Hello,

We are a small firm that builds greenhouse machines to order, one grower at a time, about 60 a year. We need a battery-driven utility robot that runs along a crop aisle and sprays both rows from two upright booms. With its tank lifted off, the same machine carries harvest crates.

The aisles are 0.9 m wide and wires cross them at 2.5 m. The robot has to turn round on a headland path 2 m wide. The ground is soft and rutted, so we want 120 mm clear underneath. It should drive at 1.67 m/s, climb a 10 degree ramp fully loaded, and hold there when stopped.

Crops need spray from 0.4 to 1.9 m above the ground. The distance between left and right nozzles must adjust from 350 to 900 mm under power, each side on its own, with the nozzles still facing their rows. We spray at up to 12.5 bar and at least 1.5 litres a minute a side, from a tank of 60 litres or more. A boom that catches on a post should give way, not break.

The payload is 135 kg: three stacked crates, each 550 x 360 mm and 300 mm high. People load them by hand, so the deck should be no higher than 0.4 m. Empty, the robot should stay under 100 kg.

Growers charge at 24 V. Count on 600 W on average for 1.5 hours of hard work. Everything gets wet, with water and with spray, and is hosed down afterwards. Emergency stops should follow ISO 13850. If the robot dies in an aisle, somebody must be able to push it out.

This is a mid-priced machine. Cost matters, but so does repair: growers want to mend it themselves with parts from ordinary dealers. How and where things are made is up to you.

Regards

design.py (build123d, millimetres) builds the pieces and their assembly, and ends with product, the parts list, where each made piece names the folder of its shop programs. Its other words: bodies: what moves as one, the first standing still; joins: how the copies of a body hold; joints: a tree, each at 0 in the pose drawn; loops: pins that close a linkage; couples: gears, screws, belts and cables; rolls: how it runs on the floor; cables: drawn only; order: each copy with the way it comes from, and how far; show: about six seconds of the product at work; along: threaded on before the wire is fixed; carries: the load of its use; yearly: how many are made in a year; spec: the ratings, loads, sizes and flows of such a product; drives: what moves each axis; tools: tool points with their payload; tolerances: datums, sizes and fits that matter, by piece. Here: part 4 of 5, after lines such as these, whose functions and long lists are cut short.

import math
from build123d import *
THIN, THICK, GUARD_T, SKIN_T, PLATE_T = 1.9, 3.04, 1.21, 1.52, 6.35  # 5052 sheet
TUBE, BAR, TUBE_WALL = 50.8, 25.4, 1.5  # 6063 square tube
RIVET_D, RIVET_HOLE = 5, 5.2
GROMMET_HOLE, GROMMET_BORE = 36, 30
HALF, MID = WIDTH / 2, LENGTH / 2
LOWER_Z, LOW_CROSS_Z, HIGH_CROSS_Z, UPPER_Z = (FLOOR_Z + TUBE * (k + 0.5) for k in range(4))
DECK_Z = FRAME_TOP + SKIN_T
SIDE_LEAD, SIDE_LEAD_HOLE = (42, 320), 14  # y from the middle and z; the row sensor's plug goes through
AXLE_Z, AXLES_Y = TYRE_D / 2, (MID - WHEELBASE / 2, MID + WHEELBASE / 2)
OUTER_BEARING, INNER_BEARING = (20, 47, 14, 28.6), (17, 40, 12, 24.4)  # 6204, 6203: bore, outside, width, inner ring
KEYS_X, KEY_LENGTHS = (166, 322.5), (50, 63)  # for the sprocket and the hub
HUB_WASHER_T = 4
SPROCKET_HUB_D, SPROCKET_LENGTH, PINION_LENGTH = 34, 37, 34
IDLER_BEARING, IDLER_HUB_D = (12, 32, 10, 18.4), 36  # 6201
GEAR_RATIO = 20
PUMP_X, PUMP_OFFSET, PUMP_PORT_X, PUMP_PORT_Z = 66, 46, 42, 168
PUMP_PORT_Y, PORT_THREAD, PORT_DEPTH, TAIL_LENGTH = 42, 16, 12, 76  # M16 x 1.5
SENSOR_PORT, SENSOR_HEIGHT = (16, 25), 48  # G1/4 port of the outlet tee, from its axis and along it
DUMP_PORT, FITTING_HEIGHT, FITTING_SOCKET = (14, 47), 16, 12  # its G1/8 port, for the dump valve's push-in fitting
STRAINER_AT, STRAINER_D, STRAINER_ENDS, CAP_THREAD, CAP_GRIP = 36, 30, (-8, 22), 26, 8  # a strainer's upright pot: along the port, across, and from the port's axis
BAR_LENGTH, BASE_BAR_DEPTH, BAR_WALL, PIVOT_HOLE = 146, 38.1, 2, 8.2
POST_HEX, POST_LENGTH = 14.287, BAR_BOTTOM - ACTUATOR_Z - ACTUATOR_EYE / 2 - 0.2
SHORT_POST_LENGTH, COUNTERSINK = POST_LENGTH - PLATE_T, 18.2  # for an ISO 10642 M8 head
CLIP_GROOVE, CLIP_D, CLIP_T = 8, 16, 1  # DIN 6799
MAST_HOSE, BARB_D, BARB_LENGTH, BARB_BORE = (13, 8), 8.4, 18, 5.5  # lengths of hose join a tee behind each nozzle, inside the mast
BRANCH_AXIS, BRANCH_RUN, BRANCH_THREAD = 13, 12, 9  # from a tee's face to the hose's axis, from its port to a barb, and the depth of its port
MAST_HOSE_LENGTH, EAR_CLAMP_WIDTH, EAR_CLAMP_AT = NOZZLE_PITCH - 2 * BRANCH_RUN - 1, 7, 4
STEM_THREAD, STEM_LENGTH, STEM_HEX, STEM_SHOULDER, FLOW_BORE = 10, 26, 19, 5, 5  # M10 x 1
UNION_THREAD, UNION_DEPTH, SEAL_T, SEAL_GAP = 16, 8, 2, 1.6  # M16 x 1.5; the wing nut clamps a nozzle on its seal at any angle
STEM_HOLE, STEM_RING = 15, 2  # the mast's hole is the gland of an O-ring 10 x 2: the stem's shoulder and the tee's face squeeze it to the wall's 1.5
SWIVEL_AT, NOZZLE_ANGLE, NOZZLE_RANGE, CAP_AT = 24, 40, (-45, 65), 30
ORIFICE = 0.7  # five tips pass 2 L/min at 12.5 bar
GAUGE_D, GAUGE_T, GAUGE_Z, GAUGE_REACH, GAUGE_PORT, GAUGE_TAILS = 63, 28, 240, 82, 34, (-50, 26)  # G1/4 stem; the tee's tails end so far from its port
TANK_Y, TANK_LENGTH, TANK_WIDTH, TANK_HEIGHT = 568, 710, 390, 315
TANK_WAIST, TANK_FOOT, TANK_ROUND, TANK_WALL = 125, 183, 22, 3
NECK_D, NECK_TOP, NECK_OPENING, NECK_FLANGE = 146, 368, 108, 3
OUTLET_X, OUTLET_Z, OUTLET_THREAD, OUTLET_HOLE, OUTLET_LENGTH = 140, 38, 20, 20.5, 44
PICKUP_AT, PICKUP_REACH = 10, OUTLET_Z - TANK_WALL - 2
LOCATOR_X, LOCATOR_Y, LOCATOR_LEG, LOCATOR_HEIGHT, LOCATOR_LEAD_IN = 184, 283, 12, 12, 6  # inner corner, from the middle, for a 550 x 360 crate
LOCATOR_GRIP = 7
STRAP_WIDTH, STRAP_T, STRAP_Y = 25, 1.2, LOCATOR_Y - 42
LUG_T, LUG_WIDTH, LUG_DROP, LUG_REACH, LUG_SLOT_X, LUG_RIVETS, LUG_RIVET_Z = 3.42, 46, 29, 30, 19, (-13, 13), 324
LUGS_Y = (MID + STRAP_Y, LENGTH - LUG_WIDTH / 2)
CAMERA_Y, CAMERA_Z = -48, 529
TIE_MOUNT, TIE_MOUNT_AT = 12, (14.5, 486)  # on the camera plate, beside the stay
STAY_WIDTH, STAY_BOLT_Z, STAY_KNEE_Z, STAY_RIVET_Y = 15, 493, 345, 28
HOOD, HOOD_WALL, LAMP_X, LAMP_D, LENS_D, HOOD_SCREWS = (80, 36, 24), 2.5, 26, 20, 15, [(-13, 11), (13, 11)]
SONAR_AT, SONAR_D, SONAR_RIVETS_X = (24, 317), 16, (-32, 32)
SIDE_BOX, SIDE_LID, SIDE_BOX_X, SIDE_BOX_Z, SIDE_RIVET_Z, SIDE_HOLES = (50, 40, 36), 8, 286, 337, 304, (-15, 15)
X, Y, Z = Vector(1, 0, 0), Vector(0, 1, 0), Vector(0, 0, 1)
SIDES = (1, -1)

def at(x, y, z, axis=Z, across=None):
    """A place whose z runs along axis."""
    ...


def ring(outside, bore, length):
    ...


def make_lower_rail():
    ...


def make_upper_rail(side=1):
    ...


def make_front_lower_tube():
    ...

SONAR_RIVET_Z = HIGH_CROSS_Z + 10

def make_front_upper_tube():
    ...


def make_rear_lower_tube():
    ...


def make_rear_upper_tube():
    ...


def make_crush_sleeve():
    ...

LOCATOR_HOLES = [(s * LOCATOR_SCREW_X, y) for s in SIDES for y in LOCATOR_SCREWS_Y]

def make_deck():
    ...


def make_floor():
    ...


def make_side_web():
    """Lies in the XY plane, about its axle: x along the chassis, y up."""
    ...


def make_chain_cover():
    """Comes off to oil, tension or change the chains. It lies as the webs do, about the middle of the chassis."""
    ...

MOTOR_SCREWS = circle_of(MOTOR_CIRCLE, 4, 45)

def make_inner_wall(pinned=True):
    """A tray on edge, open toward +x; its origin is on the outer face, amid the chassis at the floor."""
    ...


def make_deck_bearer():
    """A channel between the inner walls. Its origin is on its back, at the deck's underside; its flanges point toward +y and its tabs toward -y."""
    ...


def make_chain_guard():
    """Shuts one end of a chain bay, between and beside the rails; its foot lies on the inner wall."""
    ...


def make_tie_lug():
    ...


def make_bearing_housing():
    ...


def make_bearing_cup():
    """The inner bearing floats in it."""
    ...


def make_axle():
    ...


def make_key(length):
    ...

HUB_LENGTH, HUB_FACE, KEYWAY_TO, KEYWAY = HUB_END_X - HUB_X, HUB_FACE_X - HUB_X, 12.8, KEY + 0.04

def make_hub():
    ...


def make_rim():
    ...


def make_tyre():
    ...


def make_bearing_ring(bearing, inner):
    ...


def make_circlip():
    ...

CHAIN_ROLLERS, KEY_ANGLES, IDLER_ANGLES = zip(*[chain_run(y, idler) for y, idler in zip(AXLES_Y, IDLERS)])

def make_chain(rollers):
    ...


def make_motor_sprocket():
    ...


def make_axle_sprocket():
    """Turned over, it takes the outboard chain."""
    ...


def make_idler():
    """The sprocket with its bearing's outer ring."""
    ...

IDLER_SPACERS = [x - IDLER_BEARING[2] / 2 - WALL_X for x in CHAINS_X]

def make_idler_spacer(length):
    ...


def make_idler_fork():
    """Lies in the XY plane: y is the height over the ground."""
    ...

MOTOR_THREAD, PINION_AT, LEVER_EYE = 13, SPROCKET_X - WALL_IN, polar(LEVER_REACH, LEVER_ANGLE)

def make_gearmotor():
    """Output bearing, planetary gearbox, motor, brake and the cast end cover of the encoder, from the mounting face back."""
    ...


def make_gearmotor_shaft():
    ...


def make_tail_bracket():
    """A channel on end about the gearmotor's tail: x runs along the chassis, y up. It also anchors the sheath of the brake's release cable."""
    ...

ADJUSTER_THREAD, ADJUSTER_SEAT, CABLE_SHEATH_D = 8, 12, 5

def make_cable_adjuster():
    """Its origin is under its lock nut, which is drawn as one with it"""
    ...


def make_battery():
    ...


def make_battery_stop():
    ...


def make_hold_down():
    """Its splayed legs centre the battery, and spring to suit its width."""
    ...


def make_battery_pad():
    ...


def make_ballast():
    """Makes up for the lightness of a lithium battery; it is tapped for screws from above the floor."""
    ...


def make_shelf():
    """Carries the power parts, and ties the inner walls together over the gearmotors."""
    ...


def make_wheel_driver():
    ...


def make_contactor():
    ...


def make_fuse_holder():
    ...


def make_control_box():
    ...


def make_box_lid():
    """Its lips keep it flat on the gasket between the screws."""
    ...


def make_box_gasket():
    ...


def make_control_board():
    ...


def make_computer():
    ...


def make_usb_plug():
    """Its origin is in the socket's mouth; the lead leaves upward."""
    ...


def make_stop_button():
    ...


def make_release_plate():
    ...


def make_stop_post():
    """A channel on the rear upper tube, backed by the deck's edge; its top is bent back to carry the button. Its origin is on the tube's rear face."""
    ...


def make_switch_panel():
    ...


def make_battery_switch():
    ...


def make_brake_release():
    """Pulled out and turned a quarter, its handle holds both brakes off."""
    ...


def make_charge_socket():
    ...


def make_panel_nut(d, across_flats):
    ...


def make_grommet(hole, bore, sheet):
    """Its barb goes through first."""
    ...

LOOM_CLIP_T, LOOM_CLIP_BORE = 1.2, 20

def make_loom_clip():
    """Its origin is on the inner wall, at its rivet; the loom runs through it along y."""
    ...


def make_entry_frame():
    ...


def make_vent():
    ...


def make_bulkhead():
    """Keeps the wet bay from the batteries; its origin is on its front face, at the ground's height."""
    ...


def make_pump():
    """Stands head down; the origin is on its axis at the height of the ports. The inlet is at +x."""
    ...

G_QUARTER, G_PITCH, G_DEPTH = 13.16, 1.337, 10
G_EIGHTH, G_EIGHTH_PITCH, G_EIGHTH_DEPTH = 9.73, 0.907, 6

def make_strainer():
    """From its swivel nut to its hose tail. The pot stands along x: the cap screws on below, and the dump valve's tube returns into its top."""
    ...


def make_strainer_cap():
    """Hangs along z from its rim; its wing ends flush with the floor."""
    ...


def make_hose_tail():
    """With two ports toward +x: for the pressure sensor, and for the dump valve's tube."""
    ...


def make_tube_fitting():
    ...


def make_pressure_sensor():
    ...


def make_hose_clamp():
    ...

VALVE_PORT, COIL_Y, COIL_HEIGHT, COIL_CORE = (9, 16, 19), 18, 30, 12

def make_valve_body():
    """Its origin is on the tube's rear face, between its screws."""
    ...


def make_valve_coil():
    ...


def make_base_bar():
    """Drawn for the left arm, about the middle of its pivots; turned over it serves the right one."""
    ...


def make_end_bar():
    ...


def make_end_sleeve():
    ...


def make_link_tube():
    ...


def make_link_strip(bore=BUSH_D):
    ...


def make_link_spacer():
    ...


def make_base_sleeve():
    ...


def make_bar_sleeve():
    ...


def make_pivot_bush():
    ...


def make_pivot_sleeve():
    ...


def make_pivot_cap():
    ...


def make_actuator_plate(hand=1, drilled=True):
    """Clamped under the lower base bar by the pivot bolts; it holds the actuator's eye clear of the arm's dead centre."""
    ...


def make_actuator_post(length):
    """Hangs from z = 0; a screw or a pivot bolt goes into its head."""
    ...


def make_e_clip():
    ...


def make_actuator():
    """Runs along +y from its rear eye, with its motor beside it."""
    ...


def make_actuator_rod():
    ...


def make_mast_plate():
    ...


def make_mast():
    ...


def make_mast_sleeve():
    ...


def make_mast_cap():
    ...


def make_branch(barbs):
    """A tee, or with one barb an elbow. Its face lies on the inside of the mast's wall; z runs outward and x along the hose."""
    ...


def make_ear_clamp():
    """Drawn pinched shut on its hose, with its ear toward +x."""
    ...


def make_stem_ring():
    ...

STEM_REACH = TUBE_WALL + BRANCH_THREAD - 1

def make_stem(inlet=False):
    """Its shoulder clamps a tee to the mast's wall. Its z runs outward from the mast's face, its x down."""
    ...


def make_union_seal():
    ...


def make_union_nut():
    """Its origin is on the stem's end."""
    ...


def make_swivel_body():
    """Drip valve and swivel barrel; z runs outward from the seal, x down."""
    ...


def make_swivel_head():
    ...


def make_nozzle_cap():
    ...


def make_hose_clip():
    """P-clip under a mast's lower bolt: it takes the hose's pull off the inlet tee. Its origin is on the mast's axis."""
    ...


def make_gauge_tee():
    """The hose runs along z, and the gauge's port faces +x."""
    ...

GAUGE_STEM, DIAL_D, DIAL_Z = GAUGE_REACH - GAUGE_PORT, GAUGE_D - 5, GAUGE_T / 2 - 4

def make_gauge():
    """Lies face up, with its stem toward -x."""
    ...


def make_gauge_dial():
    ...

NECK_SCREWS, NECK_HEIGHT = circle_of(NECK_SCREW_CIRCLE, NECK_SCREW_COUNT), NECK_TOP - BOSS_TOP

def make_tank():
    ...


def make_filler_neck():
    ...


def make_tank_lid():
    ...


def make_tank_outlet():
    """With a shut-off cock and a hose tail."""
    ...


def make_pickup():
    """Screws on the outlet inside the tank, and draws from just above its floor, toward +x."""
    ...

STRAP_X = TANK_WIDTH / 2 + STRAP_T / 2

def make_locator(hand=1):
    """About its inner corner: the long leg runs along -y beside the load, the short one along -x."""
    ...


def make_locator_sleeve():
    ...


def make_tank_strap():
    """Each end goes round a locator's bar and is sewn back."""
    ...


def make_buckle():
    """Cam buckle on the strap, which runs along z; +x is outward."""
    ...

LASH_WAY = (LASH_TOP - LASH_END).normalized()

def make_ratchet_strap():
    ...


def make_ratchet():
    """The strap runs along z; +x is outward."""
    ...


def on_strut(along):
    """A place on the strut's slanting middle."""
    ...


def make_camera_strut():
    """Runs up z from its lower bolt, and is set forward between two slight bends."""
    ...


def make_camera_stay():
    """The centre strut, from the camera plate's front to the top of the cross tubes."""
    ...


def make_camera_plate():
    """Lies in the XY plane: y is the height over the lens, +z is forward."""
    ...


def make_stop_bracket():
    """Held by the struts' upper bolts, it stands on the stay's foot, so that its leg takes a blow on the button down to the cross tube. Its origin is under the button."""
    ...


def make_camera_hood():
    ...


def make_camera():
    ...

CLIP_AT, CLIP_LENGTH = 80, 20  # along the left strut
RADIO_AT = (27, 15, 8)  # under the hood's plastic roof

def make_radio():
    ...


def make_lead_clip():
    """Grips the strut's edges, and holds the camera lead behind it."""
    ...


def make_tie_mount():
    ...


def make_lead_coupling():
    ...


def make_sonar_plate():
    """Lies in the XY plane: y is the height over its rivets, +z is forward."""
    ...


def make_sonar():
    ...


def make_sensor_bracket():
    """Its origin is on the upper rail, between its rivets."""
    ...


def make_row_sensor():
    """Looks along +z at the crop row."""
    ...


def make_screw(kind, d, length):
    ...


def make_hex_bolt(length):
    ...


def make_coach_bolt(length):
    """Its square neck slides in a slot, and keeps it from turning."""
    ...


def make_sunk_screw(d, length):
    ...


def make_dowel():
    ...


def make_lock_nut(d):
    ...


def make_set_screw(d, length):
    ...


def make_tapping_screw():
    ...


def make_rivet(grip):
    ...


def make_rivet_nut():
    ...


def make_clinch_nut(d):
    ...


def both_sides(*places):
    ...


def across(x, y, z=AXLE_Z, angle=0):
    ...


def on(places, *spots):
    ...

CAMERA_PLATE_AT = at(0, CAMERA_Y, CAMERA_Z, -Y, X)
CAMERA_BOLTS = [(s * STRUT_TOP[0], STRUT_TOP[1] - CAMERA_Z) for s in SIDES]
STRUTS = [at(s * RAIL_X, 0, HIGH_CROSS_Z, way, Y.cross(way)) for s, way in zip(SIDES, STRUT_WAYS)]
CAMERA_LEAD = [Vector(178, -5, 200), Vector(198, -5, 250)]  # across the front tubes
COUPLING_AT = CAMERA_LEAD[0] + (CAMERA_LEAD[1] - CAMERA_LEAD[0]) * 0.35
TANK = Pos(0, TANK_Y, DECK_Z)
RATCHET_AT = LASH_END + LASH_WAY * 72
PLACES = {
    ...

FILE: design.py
    "Outlet nut": on([TANK], *[at(s * OUTLET_X, TANK_LENGTH / 2 - TANK_WALL, OUTLET_Z, -Y, X) for s in SIDES]),
    "Pick-up": on([TANK], *[at(s * OUTLET_X, TANK_LENGTH / 2 - PICKUP_AT, OUTLET_Z, -Y, -Z) for s in SIDES]),
    "Locator left": both_sides(Pos(LOCATOR_X, MID + LOCATOR_Y, DECK_Z)),
    "Locator right": both_sides(Pos(-LOCATOR_X, MID + LOCATOR_Y, DECK_Z)),
    "Locator sleeve": [Pos(x, MID + y, DECK_Z) for x, y in LOCATOR_HOLES],
    "Locator washer": [Pos(x, MID + y, DECK_Z + LOCATOR_GRIP) for x, y in LOCATOR_HOLES],
    "Locator screw": [Pos(x, MID + y, DECK_Z + LOCATOR_GRIP + 1.6) for x, y in LOCATOR_HOLES],
    "Tank strap": [Pos(0, MID + e * STRAP_Y, DECK_Z) for e in (-1, 1)],
    "Strap buckle": [Pos(-STRAP_X, MID + e * STRAP_Y, DECK_Z + 54) * Rot(0, 0, 180) for e in (-1, 1)],
    "Ratchet strap": [Pos(0, LUGS_Y[0], DECK_Z)],
    "Ratchet": [at(RATCHET_AT.X, LUGS_Y[0], DECK_Z + RATCHET_AT.Y, (LASH_WAY.X, 0, LASH_WAY.Y), (LASH_WAY.Y, 0, -LASH_WAY.X))],

    "Camera strut": STRUTS,
    "Lead clip": [STRUTS[0] * on_strut(CLIP_AT)],
    "Lead coupling": [at(*COUPLING_AT, CAMERA_LEAD[1] - CAMERA_LEAD[0])],
    "Camera stay": [Pos(0, 0, HIGH_CROSS_Z + TUBE / 2)],
    "Stay rivet": [Pos(0, STAY_RIVET_Y, HIGH_CROSS_Z + TUBE / 2 + 2 * THICK)],
    "Camera plate": [CAMERA_PLATE_AT],
    "Camera bolt": on([CAMERA_PLATE_AT], *[Pos(u, v, THICK) for u, v in CAMERA_BOLTS]),
    "Stay bolt": [CAMERA_PLATE_AT * Pos(0, STAY_BOLT_Z - CAMERA_Z, 2 * THICK)],
    "Tie mount": [CAMERA_PLATE_AT * Pos(TIE_MOUNT_AT[0], TIE_MOUNT_AT[1] - CAMERA_Z, THICK)],
    "Camera nut": on([CAMERA_PLATE_AT], *[at(u, v, -2 * THICK, -Z) for u, v in CAMERA_BOLTS], at(0, STAY_BOLT_Z - CAMERA_Z, 0, -Z)),
    "Camera hood": [CAMERA_PLATE_AT * Pos(0, 0, THICK)],
    "Camera": [CAMERA_PLATE_AT * Pos(0, 0, THICK)],
    "Radio module": [CAMERA_PLATE_AT * Pos(0, 0, THICK) * Pos(RADIO_AT)],
    "Hood screw": on([CAMERA_PLATE_AT], *[at(u, v, 0, -Z) for u, v in HOOD_SCREWS]),
    "Sonar plate": [at(0, TUBE + THIN, SONAR_RIVET_Z, -Y, X)],
    "Collision sensor": [at(SONAR_AT[0], TUBE, SONAR_AT[1], -Y)],
    "Sonar nut": [at(SONAR_AT[0], TUBE + THIN, SONAR_AT[1], Y)],
    "Sonar rivet": [at(x, TUBE + THIN, SONAR_RIVET_Z, Y) for x in SONAR_RIVETS_X],
    "Sensor bracket": both_sides(Pos(HALF, MID, SIDE_RIVET_Z)),
    "Bracket rivet": both_sides(*[at(HALF + THIN, MID + y, SIDE_RIVET_Z, X) for y in SIDE_HOLES]),
    "Row sensor": both_sides(across(SIDE_BOX_X, MID, SIDE_BOX_Z)),
    "Row sensor screw": both_sides(*[at(SIDE_BOX_X - THIN, MID + y, SIDE_BOX_Z, -X) for y in SIDE_HOLES]),
}


def placed(name, piece):
    return [place * piece for place in PLACES[name]]


if __name__ == "__main__":
    assembly = Compound(children=[
        *placed("Floor", make_floor()),  # Floor
        *placed("Deck", make_deck()),  # Deck
        *placed("Lower rail", make_lower_rail()),  # Lower rail
        *placed("Upper rail left", make_upper_rail(1)),  # Upper rail left
        *placed("Upper rail right", make_upper_rail(-1)),  # Upper rail right
        *placed("Front lower tube", make_front_lower_tube()),  # Front lower tube
        *placed("Front upper tube", make_front_upper_tube()),  # Front upper tube
        *placed("Rear lower tube", make_rear_lower_tube()),  # Rear lower tube
        *placed("Rear upper tube", make_rear_upper_tube()),  # Rear upper tube
        *placed("Crush sleeve", make_crush_sleeve()),  # Crush sleeve
        *placed("Side web", make_side_web()),  # Side web
        *placed("Inner wall", make_inner_wall()),  # Inner wall
        *placed("Deck bearer", make_deck_bearer()),  # Deck bearer
        *placed("Bearer screw, thread lock", make_screw("button", 5, 8)),  # Bearer screw, thread lock
        *placed("Bearer nut", make_clinch_nut(5)),  # Bearer nut
        *placed("Chain guard", make_chain_guard()),  # Chain guard
        *placed("Guard rivet", make_rivet(THICK + GUARD_T)),  # Guard rivet
        *placed("Chain cover", make_chain_cover()),  # Chain cover
        *placed("Cover rivet nut", make_rivet_nut()),  # Cover rivet nut
        *placed("Cover screw, thread lock", make_screw("button", 6, 12)),  # Cover screw, thread lock
        *placed("Tie lug", make_tie_lug()),  # Tie lug
        *placed("Lower corner screw", make_screw("button", 6, 12)),  # Lower corner screw
        *placed("Lower corner nut", make_lock_nut(6)),  # Lower corner nut
        *placed("Upper corner screw", make_screw("button", 6, 12)),  # Upper corner screw
        *placed("Upper corner nut", make_lock_nut(6)),  # Upper corner nut
        *placed("Front bolt", make_screw("button", 6, 65)),  # Front bolt
        *placed("Front nut", make_lock_nut(6)),  # Front nut
        *placed("Floor rivet", make_rivet(SKIN_T + TUBE_WALL)),  # Floor rivet
        *placed("Wall rivet", make_rivet(SKIN_T + THICK)),  # Wall rivet
        *placed("Lower web rivet", make_rivet(THICK + TUBE_WALL)),  # Lower web rivet
        *placed("Upper web rivet", make_rivet(THICK + TUBE_WALL)),  # Upper web rivet
        *placed("Lug rivet", make_rivet(LUG_T + TUBE_WALL)),  # Lug rivet
        *placed("Rail rivet nut", make_rivet_nut()),  # Rail rivet nut
        *placed("Deck screw, thread lock", make_screw("button", 6, 12)),  # Deck screw, thread lock
        *placed("Floor nut", make_clinch_nut(5)),  # Floor nut
        *placed("Bearing housing", make_bearing_housing()),  # Bearing housing
        *placed("Housing screw, thread lock", make_screw("cap", 6, 16)),  # Housing screw, thread lock
        *placed("Wheel bearing outer ring", make_bearing_ring(OUTER_BEARING, False)),  # Wheel bearing outer ring
        *placed("Wheel bearing inner ring", make_bearing_ring(OUTER_BEARING, True)),  # Wheel bearing inner ring
        *placed("Circlip", make_circlip()),  # Circlip
        *placed("Bearing cup", make_bearing_cup()),  # Bearing cup
        *placed("Cup screw", make_screw("button", 5, 12)),  # Cup screw
        *placed("Cup nut", make_clinch_nut(5)),  # Cup nut
        *placed("Cup pin", make_dowel()),  # Cup pin
        *placed("Tail bearing outer ring", make_bearing_ring(INNER_BEARING, False)),  # Tail bearing outer ring
        *placed("Tail bearing inner ring", make_bearing_ring(INNER_BEARING, True)),  # Tail bearing inner ring
        *placed("Axle", make_axle()),  # Axle
        *placed("Key", make_key(KEY_LENGTHS[0])),  # Key
        *placed("Hub key", make_key(KEY_LENGTHS[1])),  # Hub key
        *placed("Hub", make_hub()),  # Hub
        *placed("Hub washer", ring(30, 8.4, HUB_WASHER_T)),  # Hub washer
        *placed("Hub screw, thread lock", make_screw("cap", 8, 20)),  # Hub screw, thread lock
        *placed("Rim", make_rim()),  # Rim
        *placed("Tyre", make_tyre()),  # Tyre
        *placed("Wheel screw, thread lock", make_screw("cap", 8, 16)),  # Wheel screw, thread lock
        *placed("Gearmotor", make_gearmotor()),  # Gearmotor
        *placed("Gearmotor shaft", make_gearmotor_shaft()),  # Gearmotor shaft
        *placed("Gearmotor screw, thread lock", make_screw("cap", 6, 12)),  # Gearmotor screw, thread lock
        *placed("Tail bracket", make_tail_bracket()),  # Tail bracket
        *placed("Tail nut", make_clinch_nut(5)),  # Tail nut
        *placed("Tail screw, thread lock", make_screw("button", 5, 8)),  # Tail screw, thread lock
        *placed("Cable adjuster", make_cable_adjuster()),  # Cable adjuster
        *placed("Motor sprocket", make_motor_sprocket()),  # Motor sprocket
        *placed("Motor set screw", make_set_screw(5, 5)),  # Motor set screw
        *placed("Axle sprocket", make_axle_sprocket()),  # Axle sprocket
        *placed("Set screw", make_set_screw(6, 6)),  # Set screw
        *placed("Short chain", make_chain(CHAIN_ROLLERS[0])),  # Short chain
        *placed("Long chain", make_chain(CHAIN_ROLLERS[1])),  # Long chain
        *placed("Idler", make_idler()),  # Idler
        *placed("Idler inner ring", make_bearing_ring(IDLER_BEARING, True)),  # Idler inner ring
        *placed("Short idler spacer", make_idler_spacer(IDLER_SPACERS[0])),  # Short idler spacer
        *placed("Long idler spacer", make_idler_spacer(IDLER_SPACERS[1])),  # Long idler spacer
        *placed("Idler bolt", make_coach_bolt(70)),  # Idler bolt
        *placed("Idler fork", make_idler_fork()),  # Idler fork
        *placed("Fork rivet", make_rivet(THICK + TUBE_WALL)),  # Fork rivet
        *placed("Idler washer", ring(24, 8.4, 2)),  # Idler washer
        *placed("Idler nut", make_lock_nut(8)),  # Idler nut
        *placed("Battery", make_battery()),  # Battery
        *placed("Ballast", make_ballast()),  # Ballast
        *placed("Ballast screw, thread lock", make_screw("button", 6, 12)),  # Ballast screw, thread lock
        *placed("Battery stop", make_battery_stop()),  # Battery stop
        *placed("Battery pad", make_battery_pad()),  # Battery pad
        *placed("Battery hold-down", make_hold_down()),  # Battery hold-down
        *placed("Hold-down screw, thread lock", make_screw("button", 5, 8)),  # Hold-down screw, thread lock
        *placed("Shelf", make_shelf()),  # Shelf
        *placed("Shelf bolt", make_screw("button", 5, 12)),  # Shelf bolt
        *placed("Shelf nut", make_lock_nut(5)),  # Shelf nut
        *placed("Shelf clinch nut", make_clinch_nut(4)),  # Shelf clinch nut
        *placed("Shelf screw", make_screw("button", 4, 10)),  # Shelf screw
        *placed("Grommet", make_grommet(GROMMET_HOLE, GROMMET_BORE, SKIN_T)),  # Grommet
        *placed("Wall grommet", make_grommet(SIDE_LEAD_HOLE, 6, THICK)),  # Wall grommet
        *placed("Rail grommet", make_grommet(SIDE_LEAD_HOLE, 6, TUBE_WALL)),  # Rail grommet
        *placed("Loom clip", make_loom_clip()),  # Loom clip
        *placed("Clip rivet", make_rivet(THICK + LOOM_CLIP_T)),  # Clip rivet
        *placed("Power lead fuse", ring(13, 6.2, 44)),  # Power lead fuse
        *placed("Logic lead fuse", ring(13, 6.2, 44)),  # Logic lead fuse
        *placed("Wheel driver", make_wheel_driver()),  # Wheel driver
        *placed("Contactor", make_contactor()),  # Contactor
        *placed("Main fuse", make_fuse_holder()),  # Main fuse
        *placed("Switch panel", make_switch_panel()),  # Switch panel
        *placed("Battery switch", make_battery_switch()),  # Battery switch
        *placed("Charge socket", make_charge_socket()),  # Charge socket
        *placed("Release plate", make_release_plate()),  # Release plate
        *placed("Stop post", make_stop_post()),  # Stop post
        *placed("Stop post screw, thread lock", make_screw("button", 6, 12)),  # Stop post screw, thread lock
        *placed("Stop post grommet", make_grommet(SIDE_LEAD_HOLE, 6, THICK)),  # Stop post grommet
        *placed("Brake release", make_brake_release()),  # Brake release
        *placed("Stop bracket", make_stop_bracket()),  # Stop bracket
        *placed("Stop button", make_stop_button()),  # Stop button
        *placed("Panel nut", make_panel_nut(22, 27)),  # Panel nut
        *placed("Panel rivet", make_rivet(THIN + TUBE_WALL)),  # Panel rivet
        *placed("Control box", make_control_box()),  # Control box
        *placed("Box screw, thread lock", make_screw("button", 5, 10)),  # Box screw, thread lock
        *placed("Box gasket", make_box_gasket()),  # Box gasket
        *placed("Box lid", make_box_lid()),  # Box lid
        *placed("Lid screw", make_tapping_screw()),  # Lid screw
        *placed("Cable entry frame", make_entry_frame()),  # Cable entry frame
        *placed("Frame screw", make_screw("button", 4, 25)),  # Frame screw
        *placed("Frame nut", make_lock_nut(4)),  # Frame nut
        *placed("Vent nut", make_panel_nut(12, 15)),  # Vent nut
        *placed("Box vent", make_vent()),  # Box vent
        *placed("Control board", make_control_board()),  # Control board
        *placed("Vision computer", make_computer()),  # Vision computer
        *placed("Camera plug", make_usb_plug()),  # Camera plug
        *placed("Board screw", make_tapping_screw()),  # Board screw
        *placed("Bulkhead", make_bulkhead()),  # Bulkhead
        *placed("Bulkhead rivet", make_rivet(SKIN_T + THICK)),  # Bulkhead rivet
        *placed("Pump nut", make_clinch_nut(5)),  # Pump nut
        *placed("Pump screw", make_screw("button", 5, 12)),  # Pump screw
        *placed("Pump", make_pump()),  # Pump
        *placed("Strainer", make_strainer()),  # Strainer
        *placed("Strainer cap", make_strainer_cap()),  # Strainer cap
        *placed("Hose clamp", make_hose_clamp()),  # Hose clamp
        *placed("Inlet clamp", make_hose_clamp()),  # Inlet clamp
        *placed("Hose tail", make_hose_tail()),  # Hose tail
        *placed("Pressure sensor", make_pressure_sensor()),  # Pressure sensor
        *placed("Tube fitting", make_tube_fitting()),  # Tube fitting
        *placed("Dump valve", make_valve_body()),  # Dump valve
        *placed("Dump valve coil", make_valve_coil()),  # Dump valve coil
        *placed("Rear rivet nut", make_rivet_nut()),  # Rear rivet nut
        *placed("Valve screw", make_screw("button", 6, 12)),  # Valve screw
        *placed("Base bar", make_base_bar()),  # Base bar
        *placed("Base sleeve", make_base_sleeve()),  # Base sleeve
        *placed("Bar sleeve", make_bar_sleeve()),  # Bar sleeve
        *placed("Base bolt", make_screw("cap", 6, 100)),  # Base bolt
        *placed("Base nut", make_lock_nut(6)),  # Base nut
        *placed("Link tube", make_link_tube()),  # Link tube
        *placed("Link strip", make_link_strip()),  # Link strip
        *placed("Link spacer", make_link_spacer()),  # Link spacer
        *placed("Link bolt", make_screw("cap", 5, 65)),  # Link bolt
        *placed("Link nut", make_lock_nut(5)),  # Link nut
        *placed("Pivot bush", make_pivot_bush()),  # Pivot bush
        *placed("Pivot sleeve", make_pivot_sleeve()),  # Pivot sleeve
        *placed("Pivot cap", make_pivot_cap()),  # Pivot cap
        *placed("Pivot bolt", make_hex_bolt(100)),  # Pivot bolt
        *placed("Pivot nut", make_lock_nut(8)),  # Pivot nut
        *placed("Actuator plate left", make_actuator_plate(1)),  # Actuator plate left
        *placed("Actuator plate right", make_actuator_plate(-1)),  # Actuator plate right
        *placed("Actuator post", make_actuator_post(POST_LENGTH)),  # Actuator post
        *placed("Short post", make_actuator_post(SHORT_POST_LENGTH)),  # Short post
        *placed("Post screw", make_sunk_screw(8, 20)),  # Post screw
        *placed("Post clip", make_e_clip()),  # Post clip
        *placed("Actuator", make_actuator()),  # Actuator
        *placed("Actuator rod", make_actuator_rod()),  # Actuator rod
        *placed("End bar", make_end_bar()),  # End bar
        *placed("End sleeve", make_end_sleeve()),  # End sleeve
        *placed("Mast plate", make_mast_plate()),  # Mast plate
        *placed("Plate rivet", make_rivet(THICK + BAR_WALL)),  # Plate rivet
        *placed("Mast", make_mast()),  # Mast
        *placed("Mast sleeve", make_mast_sleeve()),  # Mast sleeve
        *placed("Mast cap", make_mast_cap()),  # Mast cap
        *placed("Mast bolt", make_screw("button", 6, 65)),  # Mast bolt
        *placed("Mast nut", make_lock_nut(6)),  # Mast nut
        *placed("Mast elbow", make_branch([1])),  # Mast elbow
        *placed("Mast tee", make_branch(SIDES)),  # Mast tee
        *placed("Mast hose", ring(*MAST_HOSE, MAST_HOSE_LENGTH)),  # Mast hose
        *placed("Ear clamp", make_ear_clamp()),  # Ear clamp
        *placed("Stem O-ring", make_stem_ring()),  # Stem O-ring
        *placed("Inlet tee", make_stem(True)),  # Inlet tee
        *placed("Nozzle stem", make_stem()),  # Nozzle stem
        *placed("Nozzle seal", make_union_seal()),  # Nozzle seal
        *placed("Nozzle nut", make_union_nut()),  # Nozzle nut
        *placed("Nozzle body", make_swivel_body()),  # Nozzle body
        *placed("Nozzle swivel", make_swivel_head()),  # Nozzle swivel
        *placed("Nozzle cap", make_nozzle_cap()),  # Nozzle cap
        *placed("Hose clip", make_hose_clip()),  # Hose clip
        *placed("Gauge tee", make_gauge_tee()),  # Gauge tee
        *placed("Gauge clamp", make_hose_clamp()),  # Gauge clamp
        *placed("Pressure gauge", make_gauge()),  # Pressure gauge
        *placed("Gauge dial", make_gauge_dial()),  # Gauge dial
        *placed("Tank", make_tank()),  # Tank
        *placed("Filler neck", make_filler_neck()),  # Filler neck
        *placed("Neck screw", make_screw("button", 4, 16)),  # Neck screw
        *placed("Neck washer", ring(9, 4.3, 0.8)),  # Neck washer
        *placed("Neck nut", make_lock_nut(4)),  # Neck nut
        *placed("Tank lid", make_tank_lid()),  # Tank lid
        *placed("Tank outlet", make_tank_outlet()),  # Tank outlet
        *placed("Outlet nut", make_panel_nut(OUTLET_THREAD, 26)),  # Outlet nut
        *placed("Pick-up", make_pickup()),  # Pick-up
        *placed("Locator left", make_locator(1)),  # Locator left
        *placed("Locator right", make_locator(-1)),  # Locator right
        *placed("Locator sleeve", make_locator_sleeve()),  # Locator sleeve
        *placed("Locator washer", ring(12, 6.4, 1.6)),  # Locator washer
        *placed("Locator screw", make_screw("button", 6, 20)),  # Locator screw
        *placed("Tank strap", make_tank_strap()),  # Tank strap
        *placed("Strap buckle", make_buckle()),  # Strap buckle
        *placed("Ratchet strap", make_ratchet_strap()),  # Ratchet strap
        *placed("Ratchet", make_ratchet()),  # Ratchet
        *placed("Camera strut", make_camera_strut()),  # Camera strut
        *placed("Lead clip", make_lead_clip()),  # Lead clip
        *placed("Lead coupling", make_lead_coupling()),  # Lead coupling
        *placed("Camera stay", make_camera_stay()),  # Camera stay
        *placed("Stay rivet", make_rivet(2 * THICK + TUBE_WALL)),  # Stay rivet
        *placed("Camera plate", make_camera_plate()),  # Camera plate
        *placed("Camera bolt", make_screw("button", 5, 20)),  # Camera bolt
        *placed("Stay bolt", make_screw("button", 5, 16)),  # Stay bolt
        *placed("Tie mount", make_tie_mount()),  # Tie mount
        *placed("Camera nut", make_lock_nut(5)),  # Camera nut
        *placed("Camera hood", make_camera_hood()),  # Camera hood
        *placed("Camera", make_camera()),  # Camera
        *placed("Radio module", make_radio()),  # Radio module
        *placed("Hood screw", make_tapping_screw()),  # Hood screw
        *placed("Sonar plate", make_sonar_plate()),  # Sonar plate
        *placed("Collision sensor", make_sonar()),  # Collision sensor
        *placed("Sonar nut", make_panel_nut(SONAR_D, 20)),  # Sonar nut
        *placed("Sonar rivet", make_rivet(THIN + TUBE_WALL)),  # Sonar rivet
        *placed("Sensor bracket", make_sensor_bracket()),  # Sensor bracket
        *placed("Bracket rivet", make_rivet(THIN + TUBE_WALL)),  # Bracket rivet
        *placed("Row sensor", make_row_sensor()),  # Row sensor
        *placed("Row sensor screw", make_screw("button", 4, 10)),  # Row sensor screw
    ])

# The product

SHEET, EXTRUSION, BILLET, WHITE = "aluminium 5052-H32", "aluminium 6063-T6", "aluminium 6061-T6", "white paint"
WHEEL = "wheel with 4.00-8 chevron tyre and steel rim"
GEARMOTOR = f"brushless gear motor 24 V 700 W, {GEAR_RATIO}:1, 39 N m at 156 rpm, 78 N m peak, output bearing for 3.5 kN, with encoder, and spring-applied brake of 1.2 N m with release lever and switch"
ACTUATOR = "linear actuator 24 V 2 A, 750 N, 100 stroke, IP65, with self-locking worm gear, 900 N overload clutch on its ball screw, limit switches and potentiometer"
IDLER = "idler sprocket 420, 12 teeth, hardened, with sealed 6201 ball bearing"
SOLENOID = "two-way solenoid valve 24 V 5 W, 16 bar, G1/8"
SWIVEL = "swivel nozzle body with wing nut, drip valve and friction seal"
GAUGE = "glycerine pressure gauge 63, 0 to 16 bar, G1/4"
# The straps reach over three crates, which is the highest that a load is stacked; their spare length is not drawn
CAM_STRAP, RATCHET_STRAP = "25 mm webbing strap, 2.5 m, with cam buckle", "25 mm webbing strap, 2.5 m, with ratchet"


def made(folder, material, finish="aluminium", **more):
    return {"folder": folder, "material": material, "finish": finish, **more}


def bought(name, finish, material, grams, **more):
    return {"bought": name, "finish": finish, "material": material, "grams": grams, **more}


def standard(name, finish="stainless steel"):
    return {"bought": name, "finish": finish}


def rivet(grip):
    return {"bought": f"RIVET {RIVET_D}x{grip:.2f}", "finish": "aluminium", "material": SHEET}


def tapped(d, pitch, start, end, male=False):
    return {"male": male, "d": d, "pitch": pitch, "from": start, "to": end}


def set_screw_thread(d, pitch):
    return [tapped(d, pitch, (SPROCKET_HUB_D / 2, 0, 0), (KEYWAY_TO, 0, 0))]


def port_thread(mouth, way, male=False):
    """G1/4, ISO 228."""
    return tapped(G_QUARTER, G_PITCH, mouth, tuple(Vector(mouth) + way * (G_DEPTH + (not male))), male)


def tube_thread(mouth, way, male=False):
    """G1/8, ISO 228."""
    return tapped(G_EIGHTH, G_EIGHTH_PITCH, mouth, tuple(Vector(mouth) + way * (G_EIGHTH_DEPTH + (not male))), male)


RIVET_NUT = bought("flush rivet nut M6", "aluminium", SHEET, 1.5, threads=[tapped(6, 1, (0, 0, 0), (0, 0, -13))])
PANEL_THREAD = [tapped(22, 1, (0, 0, 0), (0, 0, -14), True)]
PUMP_THREADS = [tapped(PORT_THREAD, 1.5, (s * PUMP_PORT_X, PUMP_PORT_Y, 0), (s * PUMP_PORT_X, PUMP_PORT_Y - PORT_DEPTH, 0), True) for s in SIDES]
SWIVEL_NUT = tapped(PORT_THREAD, 1.5, (0, 0, 0), (0, 0, PORT_DEPTH))
BRANCH_THREADS = [tapped(STEM_THREAD, 1, (0, 0, 0), (0, 0, -BRANCH_THREAD))]
STEM_THREADS = [tapped(STEM_THREAD, 1, (0, 0, 0), (0, 0, -STEM_REACH), True), tapped(UNION_THREAD, 1.5, (0, 0, STEM_LENGTH), (0, 0, STEM_LENGTH - UNION_DEPTH - 1), True)]

# Set screws, and all other screws that have no lock nut and go into metal, take medium thread lock.
# A pump gives 10 L/min at open flow, and 2 L/min at 12.5 bar. The board holds the set pressure by the pump's speed, and stops the robot when it falls (tank empty).
PIECES = {
    "Floor": made("floor", SHEET),
    "Deck": made("deck", SHEET),
    "Lower rail": made("lower_rail", EXTRUSION),
    "Upper rail left": made("upper_rail_left", EXTRUSION),
    "Upper rail right": made("upper_rail_right", EXTRUSION),
    "Front lower tube": made("front_lower_tube", EXTRUSION),
    "Front upper tube": made("front_upper_tube", EXTRUSION),
    "Rear lower tube": made("rear_lower_tube", EXTRUSION),
    "Rear upper tube": made("rear_upper_tube", EXTRUSION),
    "Crush sleeve": made("crush_sleeve", EXTRUSION),
    "Side web": made("side_web", SHEET),
    "Inner wall": made("inner_wall", SHEET),
    "Deck bearer": made("deck_bearer", SHEET),
    "Bearer screw, thread lock": standard("ISO7380 M5x8"),
    "Bearer nut": standard("CLINCH M5"),
    "Chain guard": made("chain_guard", SHEET),
    "Guard rivet": rivet(THICK + GUARD_T),
    "Chain cover": made("chain_cover", SHEET),
    "Cover rivet nut": RIVET_NUT,
    "Cover screw, thread lock": standard("ISO7380 M6x12"),
    "Tie lug": made("tie_lug", "structural steel S355", "zinc steel"),
    "Lower corner screw": standard("ISO7380 M6x12"),
    "Lower corner nut": standard("ISO7040 M6"),
    "Upper corner screw": standard("ISO7380 M6x12"),
    "Upper corner nut": standard("ISO7040 M6"),
    "Front bolt": standard("ISO7380 M6x65", "blackened steel"),
    "Front nut": standard("ISO7040 M6"),
    "Floor rivet": rivet(SKIN_T + TUBE_WALL),
    "Wall rivet": rivet(SKIN_T + THICK),
    "Lower web rivet": rivet(THICK + TUBE_WALL),
    "Upper web rivet": rivet(THICK + TUBE_WALL),
    "Lug rivet": rivet(LUG_T + TUBE_WALL),
    "Rail rivet nut": RIVET_NUT,
    "Deck screw, thread lock": standard("ISO7380 M6x12"),
    "Floor nut": standard("CLINCH M5"),
    "Bearing housing": made("bearing_housing", BILLET),
    "Housing screw, thread lock": standard("ISO4762 M6x16"),
    "Wheel bearing outer ring": standard("BEARING 6204"),
    "Wheel bearing inner ring": standard("BEARING 6204"),
    "Circlip": bought("internal circlip DIN 472 47 x 1.75", "stainless steel", "stainless spring steel 301", 7, flexible=True),
    "Bearing cup": made("bearing_cup", BILLET),
    "Cup screw": standard("ISO7380 M5x12"),
    "Cup nut": standard("CLINCH M5"),
    "Cup pin": standard("ISO2338 4x10"),
    "Tail bearing outer ring": standard("BEARING 6203"),
    "Tail bearing inner ring": standard("BEARING 6203"),
    "Axle": made("axle", "alloy steel 42CrMo4", "zinc steel"),
    "Key": bought("parallel key DIN 6885 A 6 x 6 x 50", "steel", "steel C45", 14),
    "Hub key": bought("parallel key DIN 6885 A 6 x 6 x 63", "steel", "steel C45", 17),
    "Hub": made("hub", BILLET),
    "Hub washer": bought("heavy washer 8.4 x 30 x 4", "stainless steel", "stainless steel 304", 20),
    "Hub screw, thread lock": standard("ISO4762 M8x20"),
    "Rim": bought(WHEEL, "#b3261a paint", "steel DC01", 1080),
    "Tyre": bought(WHEEL, "black rubber", "rubber NR", 1960),
    "Wheel screw, thread lock": standard("ISO4762 M8x16"),
    "Gearmotor": bought(GEARMOTOR, "black paint", "aluminium A380", 3400, threads=[tapped(6, 1, (u, v, 0), (u, v, -MOTOR_THREAD)) for u, v in MOTOR_SCREWS]),
    "Gearmotor shaft": bought(GEARMOTOR, "steel", "steel C45", 170),
    "Gearmotor screw, thread lock": standard("ISO4762 M6x12", "zinc steel"),
    "Tail bracket": made("tail_bracket", SHEET),
    "Tail nut": standard("CLINCH M5"),
    "Tail screw, thread lock": standard("ISO7380 M5x8"),
    "Cable adjuster": bought("Bowden cable adjuster M5 with lock nut", "zinc steel", "steel C45", 5, threads=[tapped(5, 0.8, (0, 0, 0), (0, 0, -ADJUSTER_THREAD), True)]),
    "Motor sprocket": bought("double sprocket for two 420 chains, 12 teeth, 20 bore, hardened", "zinc steel", "steel C45", 225, threads=set_screw_thread(5, 0.8)),
    "Motor set screw": standard("ISO4026 M5x5"),
    "Axle sprocket": bought("chain sprocket 420, 24 teeth, 20 bore, hub both sides, hardened", "zinc steel", "steel C45", 330, threads=set_screw_thread(6, 1)),
    "Set screw": standard("ISO4026 M6x6"),
    "Short chain": bought("roller chain 420, 50 links, greased", "steel", "steel C45", 350),
    "Long chain": bought("roller chain 420, 66 links, greased", "steel", "steel C45", 460),
    "Idler": bought(IDLER, "zinc steel", "steel C45", 80),

    "Idler inner ring": bought(IDLER, "steel", "bearing steel 100Cr6", 12),
    "Short idler spacer": made("short_idler_spacer", BILLET),
    "Long idler spacer": made("long_idler_spacer", BILLET),
    "Idler bolt": bought("cup head square neck bolt ISO 8678 M8 x 70, 8.8", "zinc steel", "bolt steel 23MnB4", 31, threads=[tapped(8, 1.25, (0, 0, -70), (0, 0, -48), True)]),
    "Idler fork": made("idler_fork", SHEET),
    "Fork rivet": rivet(THICK + TUBE_WALL),
    "Idler washer": bought("large washer ISO 7093 8.4 x 24 x 2", "zinc steel", "steel DC01", 6),
    "Idler nut": standard("ISO7040 M8", "zinc steel"),
    "Battery": bought("lithium iron phosphate battery 12.8 V 50 Ah, 100 A, for two in series", "dark grey plastic", "ABS", 6500),
    "Ballast": made("ballast", "structural steel S355", "zinc steel"),
    "Ballast screw, thread lock": standard("ISO7380 M6x12"),
    "Battery stop": made("battery_stop", EXTRUSION),
    "Battery pad": made("battery_pad", "foam", "black foam"),
    "Battery hold-down": made("battery_hold_down", SHEET),
    "Hold-down screw, thread lock": standard("ISO7380 M5x8"),
    "Shelf": made("shelf", SHEET),
    "Shelf bolt": standard("ISO7380 M5x12"),
    "Shelf nut": standard("ISO7040 M5"),
    "Shelf clinch nut": standard("CLINCH M4"),
    "Shelf screw": standard("ISO7380 M4x10"),
    "Grommet": bought("cable grommet for a 36 hole", "black rubber", "rubber EPDM", 3),
    "Wall grommet": bought("slit grommet for a 14 hole in 3 mm sheet", "black rubber", "rubber EPDM", 1),
    "Rail grommet": bought("slit grommet for a 14 hole", "black rubber", "rubber EPDM", 1),
    "Loom clip": bought("cable clip for a 20 loom", "black plastic", "PA6", 2),
    "Clip rivet": rivet(THICK + LOOM_CLIP_T),
    "Power lead fuse": bought("in-line fuse holder with 15 A fuse", "black plastic", "PA6-GF30 V0", 9),
    "Logic lead fuse": bought("in-line fuse holder with 3 A fuse", "black plastic", "PA6-GF30 V0", 9),
    "Wheel driver": bought("two-channel motor driver 24 V, 2 x 60 A, 75 A peak, potted in an IP65 case with sealed leads and cooled through its base, with encoder, enable and inhibit inputs and brake outputs", "black paint", "aluminium 6063-T6", 300),
    "Contactor": bought("sealed contactor 100 A, 24 V coil", "black plastic", "PA6-GF30 V0", 190),
    "Main fuse": bought("fuse holder with 80 A bolt-down fuse", "#a02018 plastic", "PA6-GF30 V0", 60),
    "Switch panel": made("switch_panel", SHEET, "black paint"),
    "Battery switch": bought("battery isolator switch 100 A", "#c0281e plastic", "PA6-GF30 V0", 70, threads=PANEL_THREAD),
    "Charge socket": bought("charge socket 24 V 30 A with fuse, inhibit contact and cap", "black plastic", "PA6-GF30 V0", 35, threads=PANEL_THREAD),
    "Release plate": made("release_plate", SHEET, "black paint"),
    "Stop post": made("stop_post", SHEET),
    "Stop post screw, thread lock": standard("ISO7380 M6x12"),
    "Stop post grommet": bought("slit grommet for a 14 hole in 3 mm sheet", "black rubber", "rubber EPDM", 1),
    "Brake release": bought("twist-lock pull handle M22 x 1 with two Bowden cables", "black plastic", "PA6-GF30", 45, threads=PANEL_THREAD),
    "Stop bracket": made("stop_bracket", SHEET),
    "Stop button": bought("emergency stop button, 40 mushroom, latching, two normally closed contacts, IP65", "#c0281e plastic", "PA6-GF30 V0", 50, threads=PANEL_THREAD),
    "Panel nut": bought("panel nut M22 x 1", "black plastic", "PA6-GF30", 3, threads=[tapped(22, 1, (0, 0, 0), (0, 0, 5))]),
    "Panel rivet": rivet(THIN + TUBE_WALL),
    "Control box": made("control_box", "PA12", "dark grey plastic"),
    "Box screw, thread lock": standard("ISO7380 M5x10"),
    "Box gasket": made("box_gasket", "foam", "black foam"),
    "Box lid": made("box_lid", SHEET),
    "Lid screw": standard("TAPPING 2.9x9.5"),
    "Cable entry frame": bought("split cable entry frame, size 24, with slit grommets and gasket, IP65", "black plastic", "PA6-GF30 V0", 120),
    "Frame screw": standard("ISO7380 M4x25"),
    "Frame nut": standard("ISO10511 M4"),
    "Vent nut": bought("lock nut M12 x 1.5", "black plastic", "PA6", 0.5, threads=[tapped(12, 1.5, (0, 0, 0), (0, 0, 5))]),
    "Box vent": bought("membrane vent M12 x 1.5", "black plastic", "PA6", 2, threads=[tapped(12, 1.5, (0, 0, 0), (0, 0, -8), True)]),
    "Control board": made("control_board", "FR4", "green"),
    "Vision computer": bought("single-board vision computer, 9 to 36 V, 8 W", "#1c6b3a plastic", "FR4", 90),
    "Camera plug": bought("angled USB-A plug", "black plastic", "PVC", 6),
    "Board screw": standard("TAPPING 2.9x9.5"),
    "Bulkhead": made("bulkhead", SHEET),
    "Bulkhead rivet": rivet(SKIN_T + THICK),
    "Pump nut": standard("CLINCH M5"),
    "Pump screw": standard("ISO7380 M5x12"),
    "Pump": bought("diaphragm pump 24 V 85 W, 10 L/min, 12.5 bar, with pressure switch, relief valve and suppression", "black paint", "PA6-GF30", 1250, threads=PUMP_THREADS),
    "Strainer": bought("inlet strainer pot with M16 x 1.5 nut, G1/8 port and 10 hose tail", "grey plastic", "PP", 20,
                       threads=[SWIVEL_NUT, tube_thread((STRAINER_ENDS[1], 0, STRAINER_AT), -X),
                                tapped(CAP_THREAD, 1.5, (STRAINER_ENDS[0] - CAP_GRIP, 0, STRAINER_AT), (STRAINER_ENDS[0], 0, STRAINER_AT), True)]),
    "Strainer cap": bought("screw-off strainer cap with 50-mesh screen and O-ring", "black plastic", "PP", 9, threads=[tapped(CAP_THREAD, 1.5, (0, 0, 0), (0, 0, CAP_GRIP + 1))]),
    "Hose clamp": bought("worm-drive hose clamp 12 to 20", "stainless steel", "stainless steel 304", 9),
    "Inlet clamp": bought("worm-drive hose clamp 12 to 20", "stainless steel", "stainless steel 304", 9),
    "Hose tail": bought("outlet tee with M16 x 1.5 nut, G1/4 and G1/8 ports and 10 hose tail", "grey plastic", "PA6-GF30", 19,
                        threads=[SWIVEL_NUT, tube_thread((DUMP_PORT[0], 0, DUMP_PORT[1]), -X), port_thread((SENSOR_PORT[0], 0, SENSOR_PORT[1]), -X)]),
    "Pressure sensor": bought("pressure sensor 0 to 16 bar, G1/4 with seal, 5 V", "stainless steel", "stainless steel 316", 45, threads=[port_thread((0, 0, 0), -Z, True)]),
    "Tube fitting": bought("push-in fitting G1/8 for 6 tube, with FKM seals, 16 bar", "white plastic", "acetal (POM)", 3, threads=[tube_thread((0, 0, 0), -Z, True)]),
    "Dump valve": bought(SOLENOID, "white plastic", "acetal (POM)", 30, threads=[tube_thread((s * VALVE_PORT[0], *VALVE_PORT[1:]), -Z) for s in SIDES]),
    "Dump valve coil": bought(SOLENOID, "#4a1512 plastic", "PA6-GF30 V0", 80),
    "Rear rivet nut": RIVET_NUT,
    "Valve screw": standard("ISO7380 M6x12"),
    "Base bar": made("base_bar", EXTRUSION, WHITE),
    "Base sleeve": made("base_sleeve", EXTRUSION),
    "Bar sleeve": made("bar_sleeve", EXTRUSION),
    "Base bolt": standard("ISO4762 M6x100", "blackened steel"),
    "Base nut": standard("ISO7040 M6"),
    "Link tube": made("link_tube", EXTRUSION, WHITE),
    "Link strip": made("link_strip", SHEET, WHITE),
    "Link spacer": made("link_spacer", EXTRUSION),
    "Link bolt": standard("ISO4762 M5x65"),
    "Link nut": standard("ISO7040 M5"),
    "Pivot bush": made("pivot_bush", "phenolic laminate", "#3a2416 plastic"),
    "Pivot sleeve": made("pivot_sleeve", "stainless steel 303", "stainless steel"),
    "Pivot cap": made("pivot_cap", "stainless steel 303", "stainless steel"),
    "Pivot bolt": standard("ISO4017 M8x100"),
    "Pivot nut": standard("ISO7040 M8"),
    "Actuator plate left": made("actuator_plate_left", SHEET),
    "Actuator plate right": made("actuator_plate_right", SHEET),
    "Actuator post": made("actuator_post", "stainless steel 303", "stainless steel"),
    "Short post": made("short_post", "stainless steel 303", "stainless steel"),
    "Post screw": standard("ISO10642 M8x20"),
    "Post clip": standard(f"DIN6799 {CLIP_GROOVE}"),
    "Actuator": bought(ACTUATOR, "dark grey paint", "aluminium 6063-T6", 620),
    "Actuator rod": bought(ACTUATOR, "aluminium", "aluminium 6063-T6", 110),
    "End bar": made("end_bar", EXTRUSION, WHITE),
    "End sleeve": made("end_sleeve", EXTRUSION),
    "Mast plate": made("mast_plate", SHEET),
    "Plate rivet": rivet(THICK + BAR_WALL),
    "Mast": made("mast", EXTRUSION),
    "Mast sleeve": made("mast_sleeve", EXTRUSION),
    "Mast cap": bought("end cap for 1 inch square tube", "light grey plastic", "HDPE", 4),
    "Mast bolt": standard("ISO7380 M6x65", "blackened steel"),
    "Mast nut": standard("ISO7040 M6"),
    "Mast elbow": bought("hose elbow, M10 x 1 female to an 8 barb, 20 bar", "black plastic", "PA6-GF30", 7, threads=BRANCH_THREADS),
    "Mast tee": bought("hose tee, M10 x 1 female between two 8 barbs, 20 bar", "black plastic", "PA6-GF30", 8, threads=BRANCH_THREADS),
    "Mast hose": bought(f"braided spray hose 8 x 13, 20 bar, {MAST_HOSE_LENGTH} long", "black rubber", "rubber NBR", 43),
    "Ear clamp": bought("one-ear hose clamp 11.5 to 14", "stainless steel", "stainless steel 304", 2),
    "Stem O-ring": {**standard(f"ORING {STEM_THREAD}x{STEM_RING}", "black rubber"), "material": "rubber FKM"},
    "Inlet tee": bought("swivel run tee M10 x 1 to M16 x 1.5 with a 10 hose tail", "white plastic", "PA6-GF30", 13, threads=STEM_THREADS),
    "Nozzle stem": bought("nozzle nipple M10 x 1 to M16 x 1.5", "white plastic", "PA6-GF30", 8, threads=STEM_THREADS),
    "Nozzle seal": bought("flat seal 14 x 6 x 2", "black rubber", "rubber FKM", 0.5),
    "Nozzle nut": bought(SWIVEL, "black plastic", "PA6-GF30", 5, threads=[tapped(UNION_THREAD, 1.5, (0, 0, -UNION_DEPTH), (0, 0, SEAL_GAP))]),
    "Nozzle body": bought(SWIVEL, "black plastic", "PA6-GF30", 9),
    "Nozzle swivel": bought(SWIVEL, "black plastic", "PA6-GF30", 10, threads=[tapped(14, 1.5, (0, 0, CAP_AT), (0, 0, CAP_AT + 9), True)]),
    "Nozzle cap": bought(f"nozzle cap with {ORIFICE} ceramic hollow-cone tip and screen", "#f08424 plastic", "acetal (POM)", 6, threads=[tapped(14, 1.5, (0, 0, 0), (0, 0, 9))]),
    "Hose clip": bought("P-clip for a 15 hose", "aluminium", SHEET, 4),
    "Gauge tee": bought("gauge tee G1/4 with two 10 hose tails", "white plastic", "PA6-GF30", 16, threads=[port_thread((GAUGE_PORT, 0, 0), -X)]),
    "Gauge clamp": bought("worm-drive hose clamp 12 to 20", "stainless steel", "stainless steel 304", 9),
    "Pressure gauge": bought(GAUGE, "stainless steel", "stainless steel 304", 160, threads=[port_thread((-GAUGE_STEM, 0, 0), -X, True)]),
    "Gauge dial": bought(GAUGE, "white paint", "aluminium 5052-H32", 7),
    "Tank": made("tank", "HDPE", "#ecece4 plastic"),
    "Filler neck": bought("screw-on filler neck with seal, 146 thread", "#ecece4 plastic", "HDPE", 95, threads=[tapped(NECK_D, 6, (0, 0, NECK_HEIGHT), (0, 0, NECK_HEIGHT - 26), True)]),
    "Neck screw": standard("ISO7380 M4x16"),
    "Neck washer": standard("ISO7089 M4"),
    "Neck nut": standard("ISO10511 M4"),
    "Tank lid": bought("vented tank lid with seal, 146 thread", "black plastic", "PP", 190, threads=[tapped(NECK_D, 6, (0, 0, 0), (0, 0, -26))]),
    "Tank outlet": bought("tank outlet M20 x 1.5 with seal and shut-off cock", "#d8d0b8 plastic", "PP", 14, threads=[tapped(OUTLET_THREAD, 1.5, (0, 0, 0), (0, 0, -22), True)]),
    "Outlet nut": bought("lock nut M20 x 1.5", "#d8d0b8 plastic", "PP", 1.5, threads=[tapped(OUTLET_THREAD, 1.5, (0, 0, 0), (0, 0, 5))]),
    "Pick-up": bought("suction elbow M20 x 1.5", "#d8d0b8 plastic", "PP", 8, threads=[tapped(OUTLET_THREAD, 1.5, (0, 0, 0), (0, 0, 14))]),
    "Locator left": made("locator_left", "ASA", "white plastic"),
    "Locator right": made("locator_right", "ASA", "white plastic"),
    "Locator sleeve": made("locator_sleeve", EXTRUSION),
    "Locator washer": standard("ISO7089 M6"),
    "Locator screw": standard("ISO7380 M6x20"),
    "Tank strap": bought(CAM_STRAP, "black fabric", "webbing", 60),
    "Strap buckle": bought(CAM_STRAP, "black paint", "zinc", 45),
    "Ratchet strap": bought(RATCHET_STRAP, "black fabric", "webbing", 60),
    "Ratchet": bought(RATCHET_STRAP, "dark grey paint", "steel DC01", 140),
    "Camera strut": made("camera_strut", SHEET),
    "Lead clip": bought("cable clip for 19 x 3 strip", "white plastic", "PA6", 3),
    "Lead coupling": bought("sealed in-line plug and socket, 4 poles", "black plastic", "PVC", 3),
    "Camera stay": made("camera_stay", SHEET),
    "Stay rivet": rivet(2 * THICK + TUBE_WALL),
    "Camera plate": made("camera_plate", SHEET),
    "Camera bolt": standard("ISO7380 M5x20", "blackened steel"),
    "Stay bolt": standard("ISO7380 M5x16"),
    "Tie mount": bought("self-adhesive cable tie mount 12 x 12", "white plastic", "PA6", 0.4),
    "Camera nut": standard("ISO7040 M5"),
    "Camera hood": made("camera_hood", "ASA", "white plastic"),
    "Camera": bought("USB navigation camera with two infrared lamps and a hub, 5 V, sealed", "black plastic", "PC", 30),
    "Radio module": bought("USB Wi-Fi module with its own antenna, 5 V", "black plastic", "ABS", 2),
    "Hood screw": standard("TAPPING 2.9x9.5"),
    "Sonar plate": made("sonar_plate", SHEET),
    "Collision sensor": bought("ultrasonic range sensor M16 x 1.5, 5 V, sealed", "black plastic", "ABS", 12, threads=[tapped(SONAR_D, 1.5, (0, 0, 0), (0, 0, -14), True)]),
    "Sonar nut": bought("lock nut M16 x 1.5", "black plastic", "PA6", 1, threads=[tapped(SONAR_D, 1.5, (0, 0, 0), (0, 0, 5))]),
    "Sonar rivet": rivet(THIN + TUBE_WALL),
    "Sensor bracket": made("sensor_bracket", SHEET),
    "Bracket rivet": rivet(THIN + TUBE_WALL),
    "Row sensor": bought("ultrasonic range sensor in a sealed case, 5 V", "light grey plastic", "ASA", 45, threads=[tapped(4, 0.7, (x, 0, 0), (x, 0, 10)) for x in SIDE_HOLES]),
    "Row sensor screw": standard("ISO7380 M4x10"),
}


def copies(*names, part=0, of=1):
    """The copies of these pieces, or one of so many equal shares of each."""
    return [f"{name}-{k + 1}" for name in names for k in range(len(PLACES[name])) if k * of // len(PLACES[name]) == part]


def place_of(copy):
    name, _, number = copy.rpartition("-")
    return PLACES[name][int(number) - 1]


def spot(copy):
    return place_of(copy).position


def nearest(copy, names):
    return min(copies(*names), key=lambda other: (spot(other) - spot(copy)).length)


def joined(name, how, *hosts):
    return [[copy, nearest(copy, hosts), how] for copy in copies(name)]


SIDE_NAMES = ("left", "right")
WHEEL_NAMES = ("left front wheel", "left rear wheel", "right rear wheel", "right front wheel")
BODIES, JOINTS, LOOPS, COUPLES, DRIVES = {"chassis": ["Floor-1"]}, [], [], [], []


def hinge(name, parent, at_point, axis, **more):
    JOINTS.append({"name": name, "type": "hinge", "on": parent, "moves": name, "at": tuple(at_point), "axis": tuple(axis), **more})


for k, name in enumerate(WHEEL_NAMES):
    BODIES[name] = copies("Axle", "Key", "Hub key", "Hub", "Hub washer", "Hub screw, thread lock", "Rim", "Tyre", "Wheel screw, thread lock", "Axle sprocket", "Set screw",
                          "Wheel bearing inner ring", "Tail bearing inner ring", part=k, of=4)
    hinge(name, "chassis", PLACES["Tyre"][k].position, X)

WHEEL_SPEED = math.degrees(1670 / AXLE_Z)  # 1.67 m/s
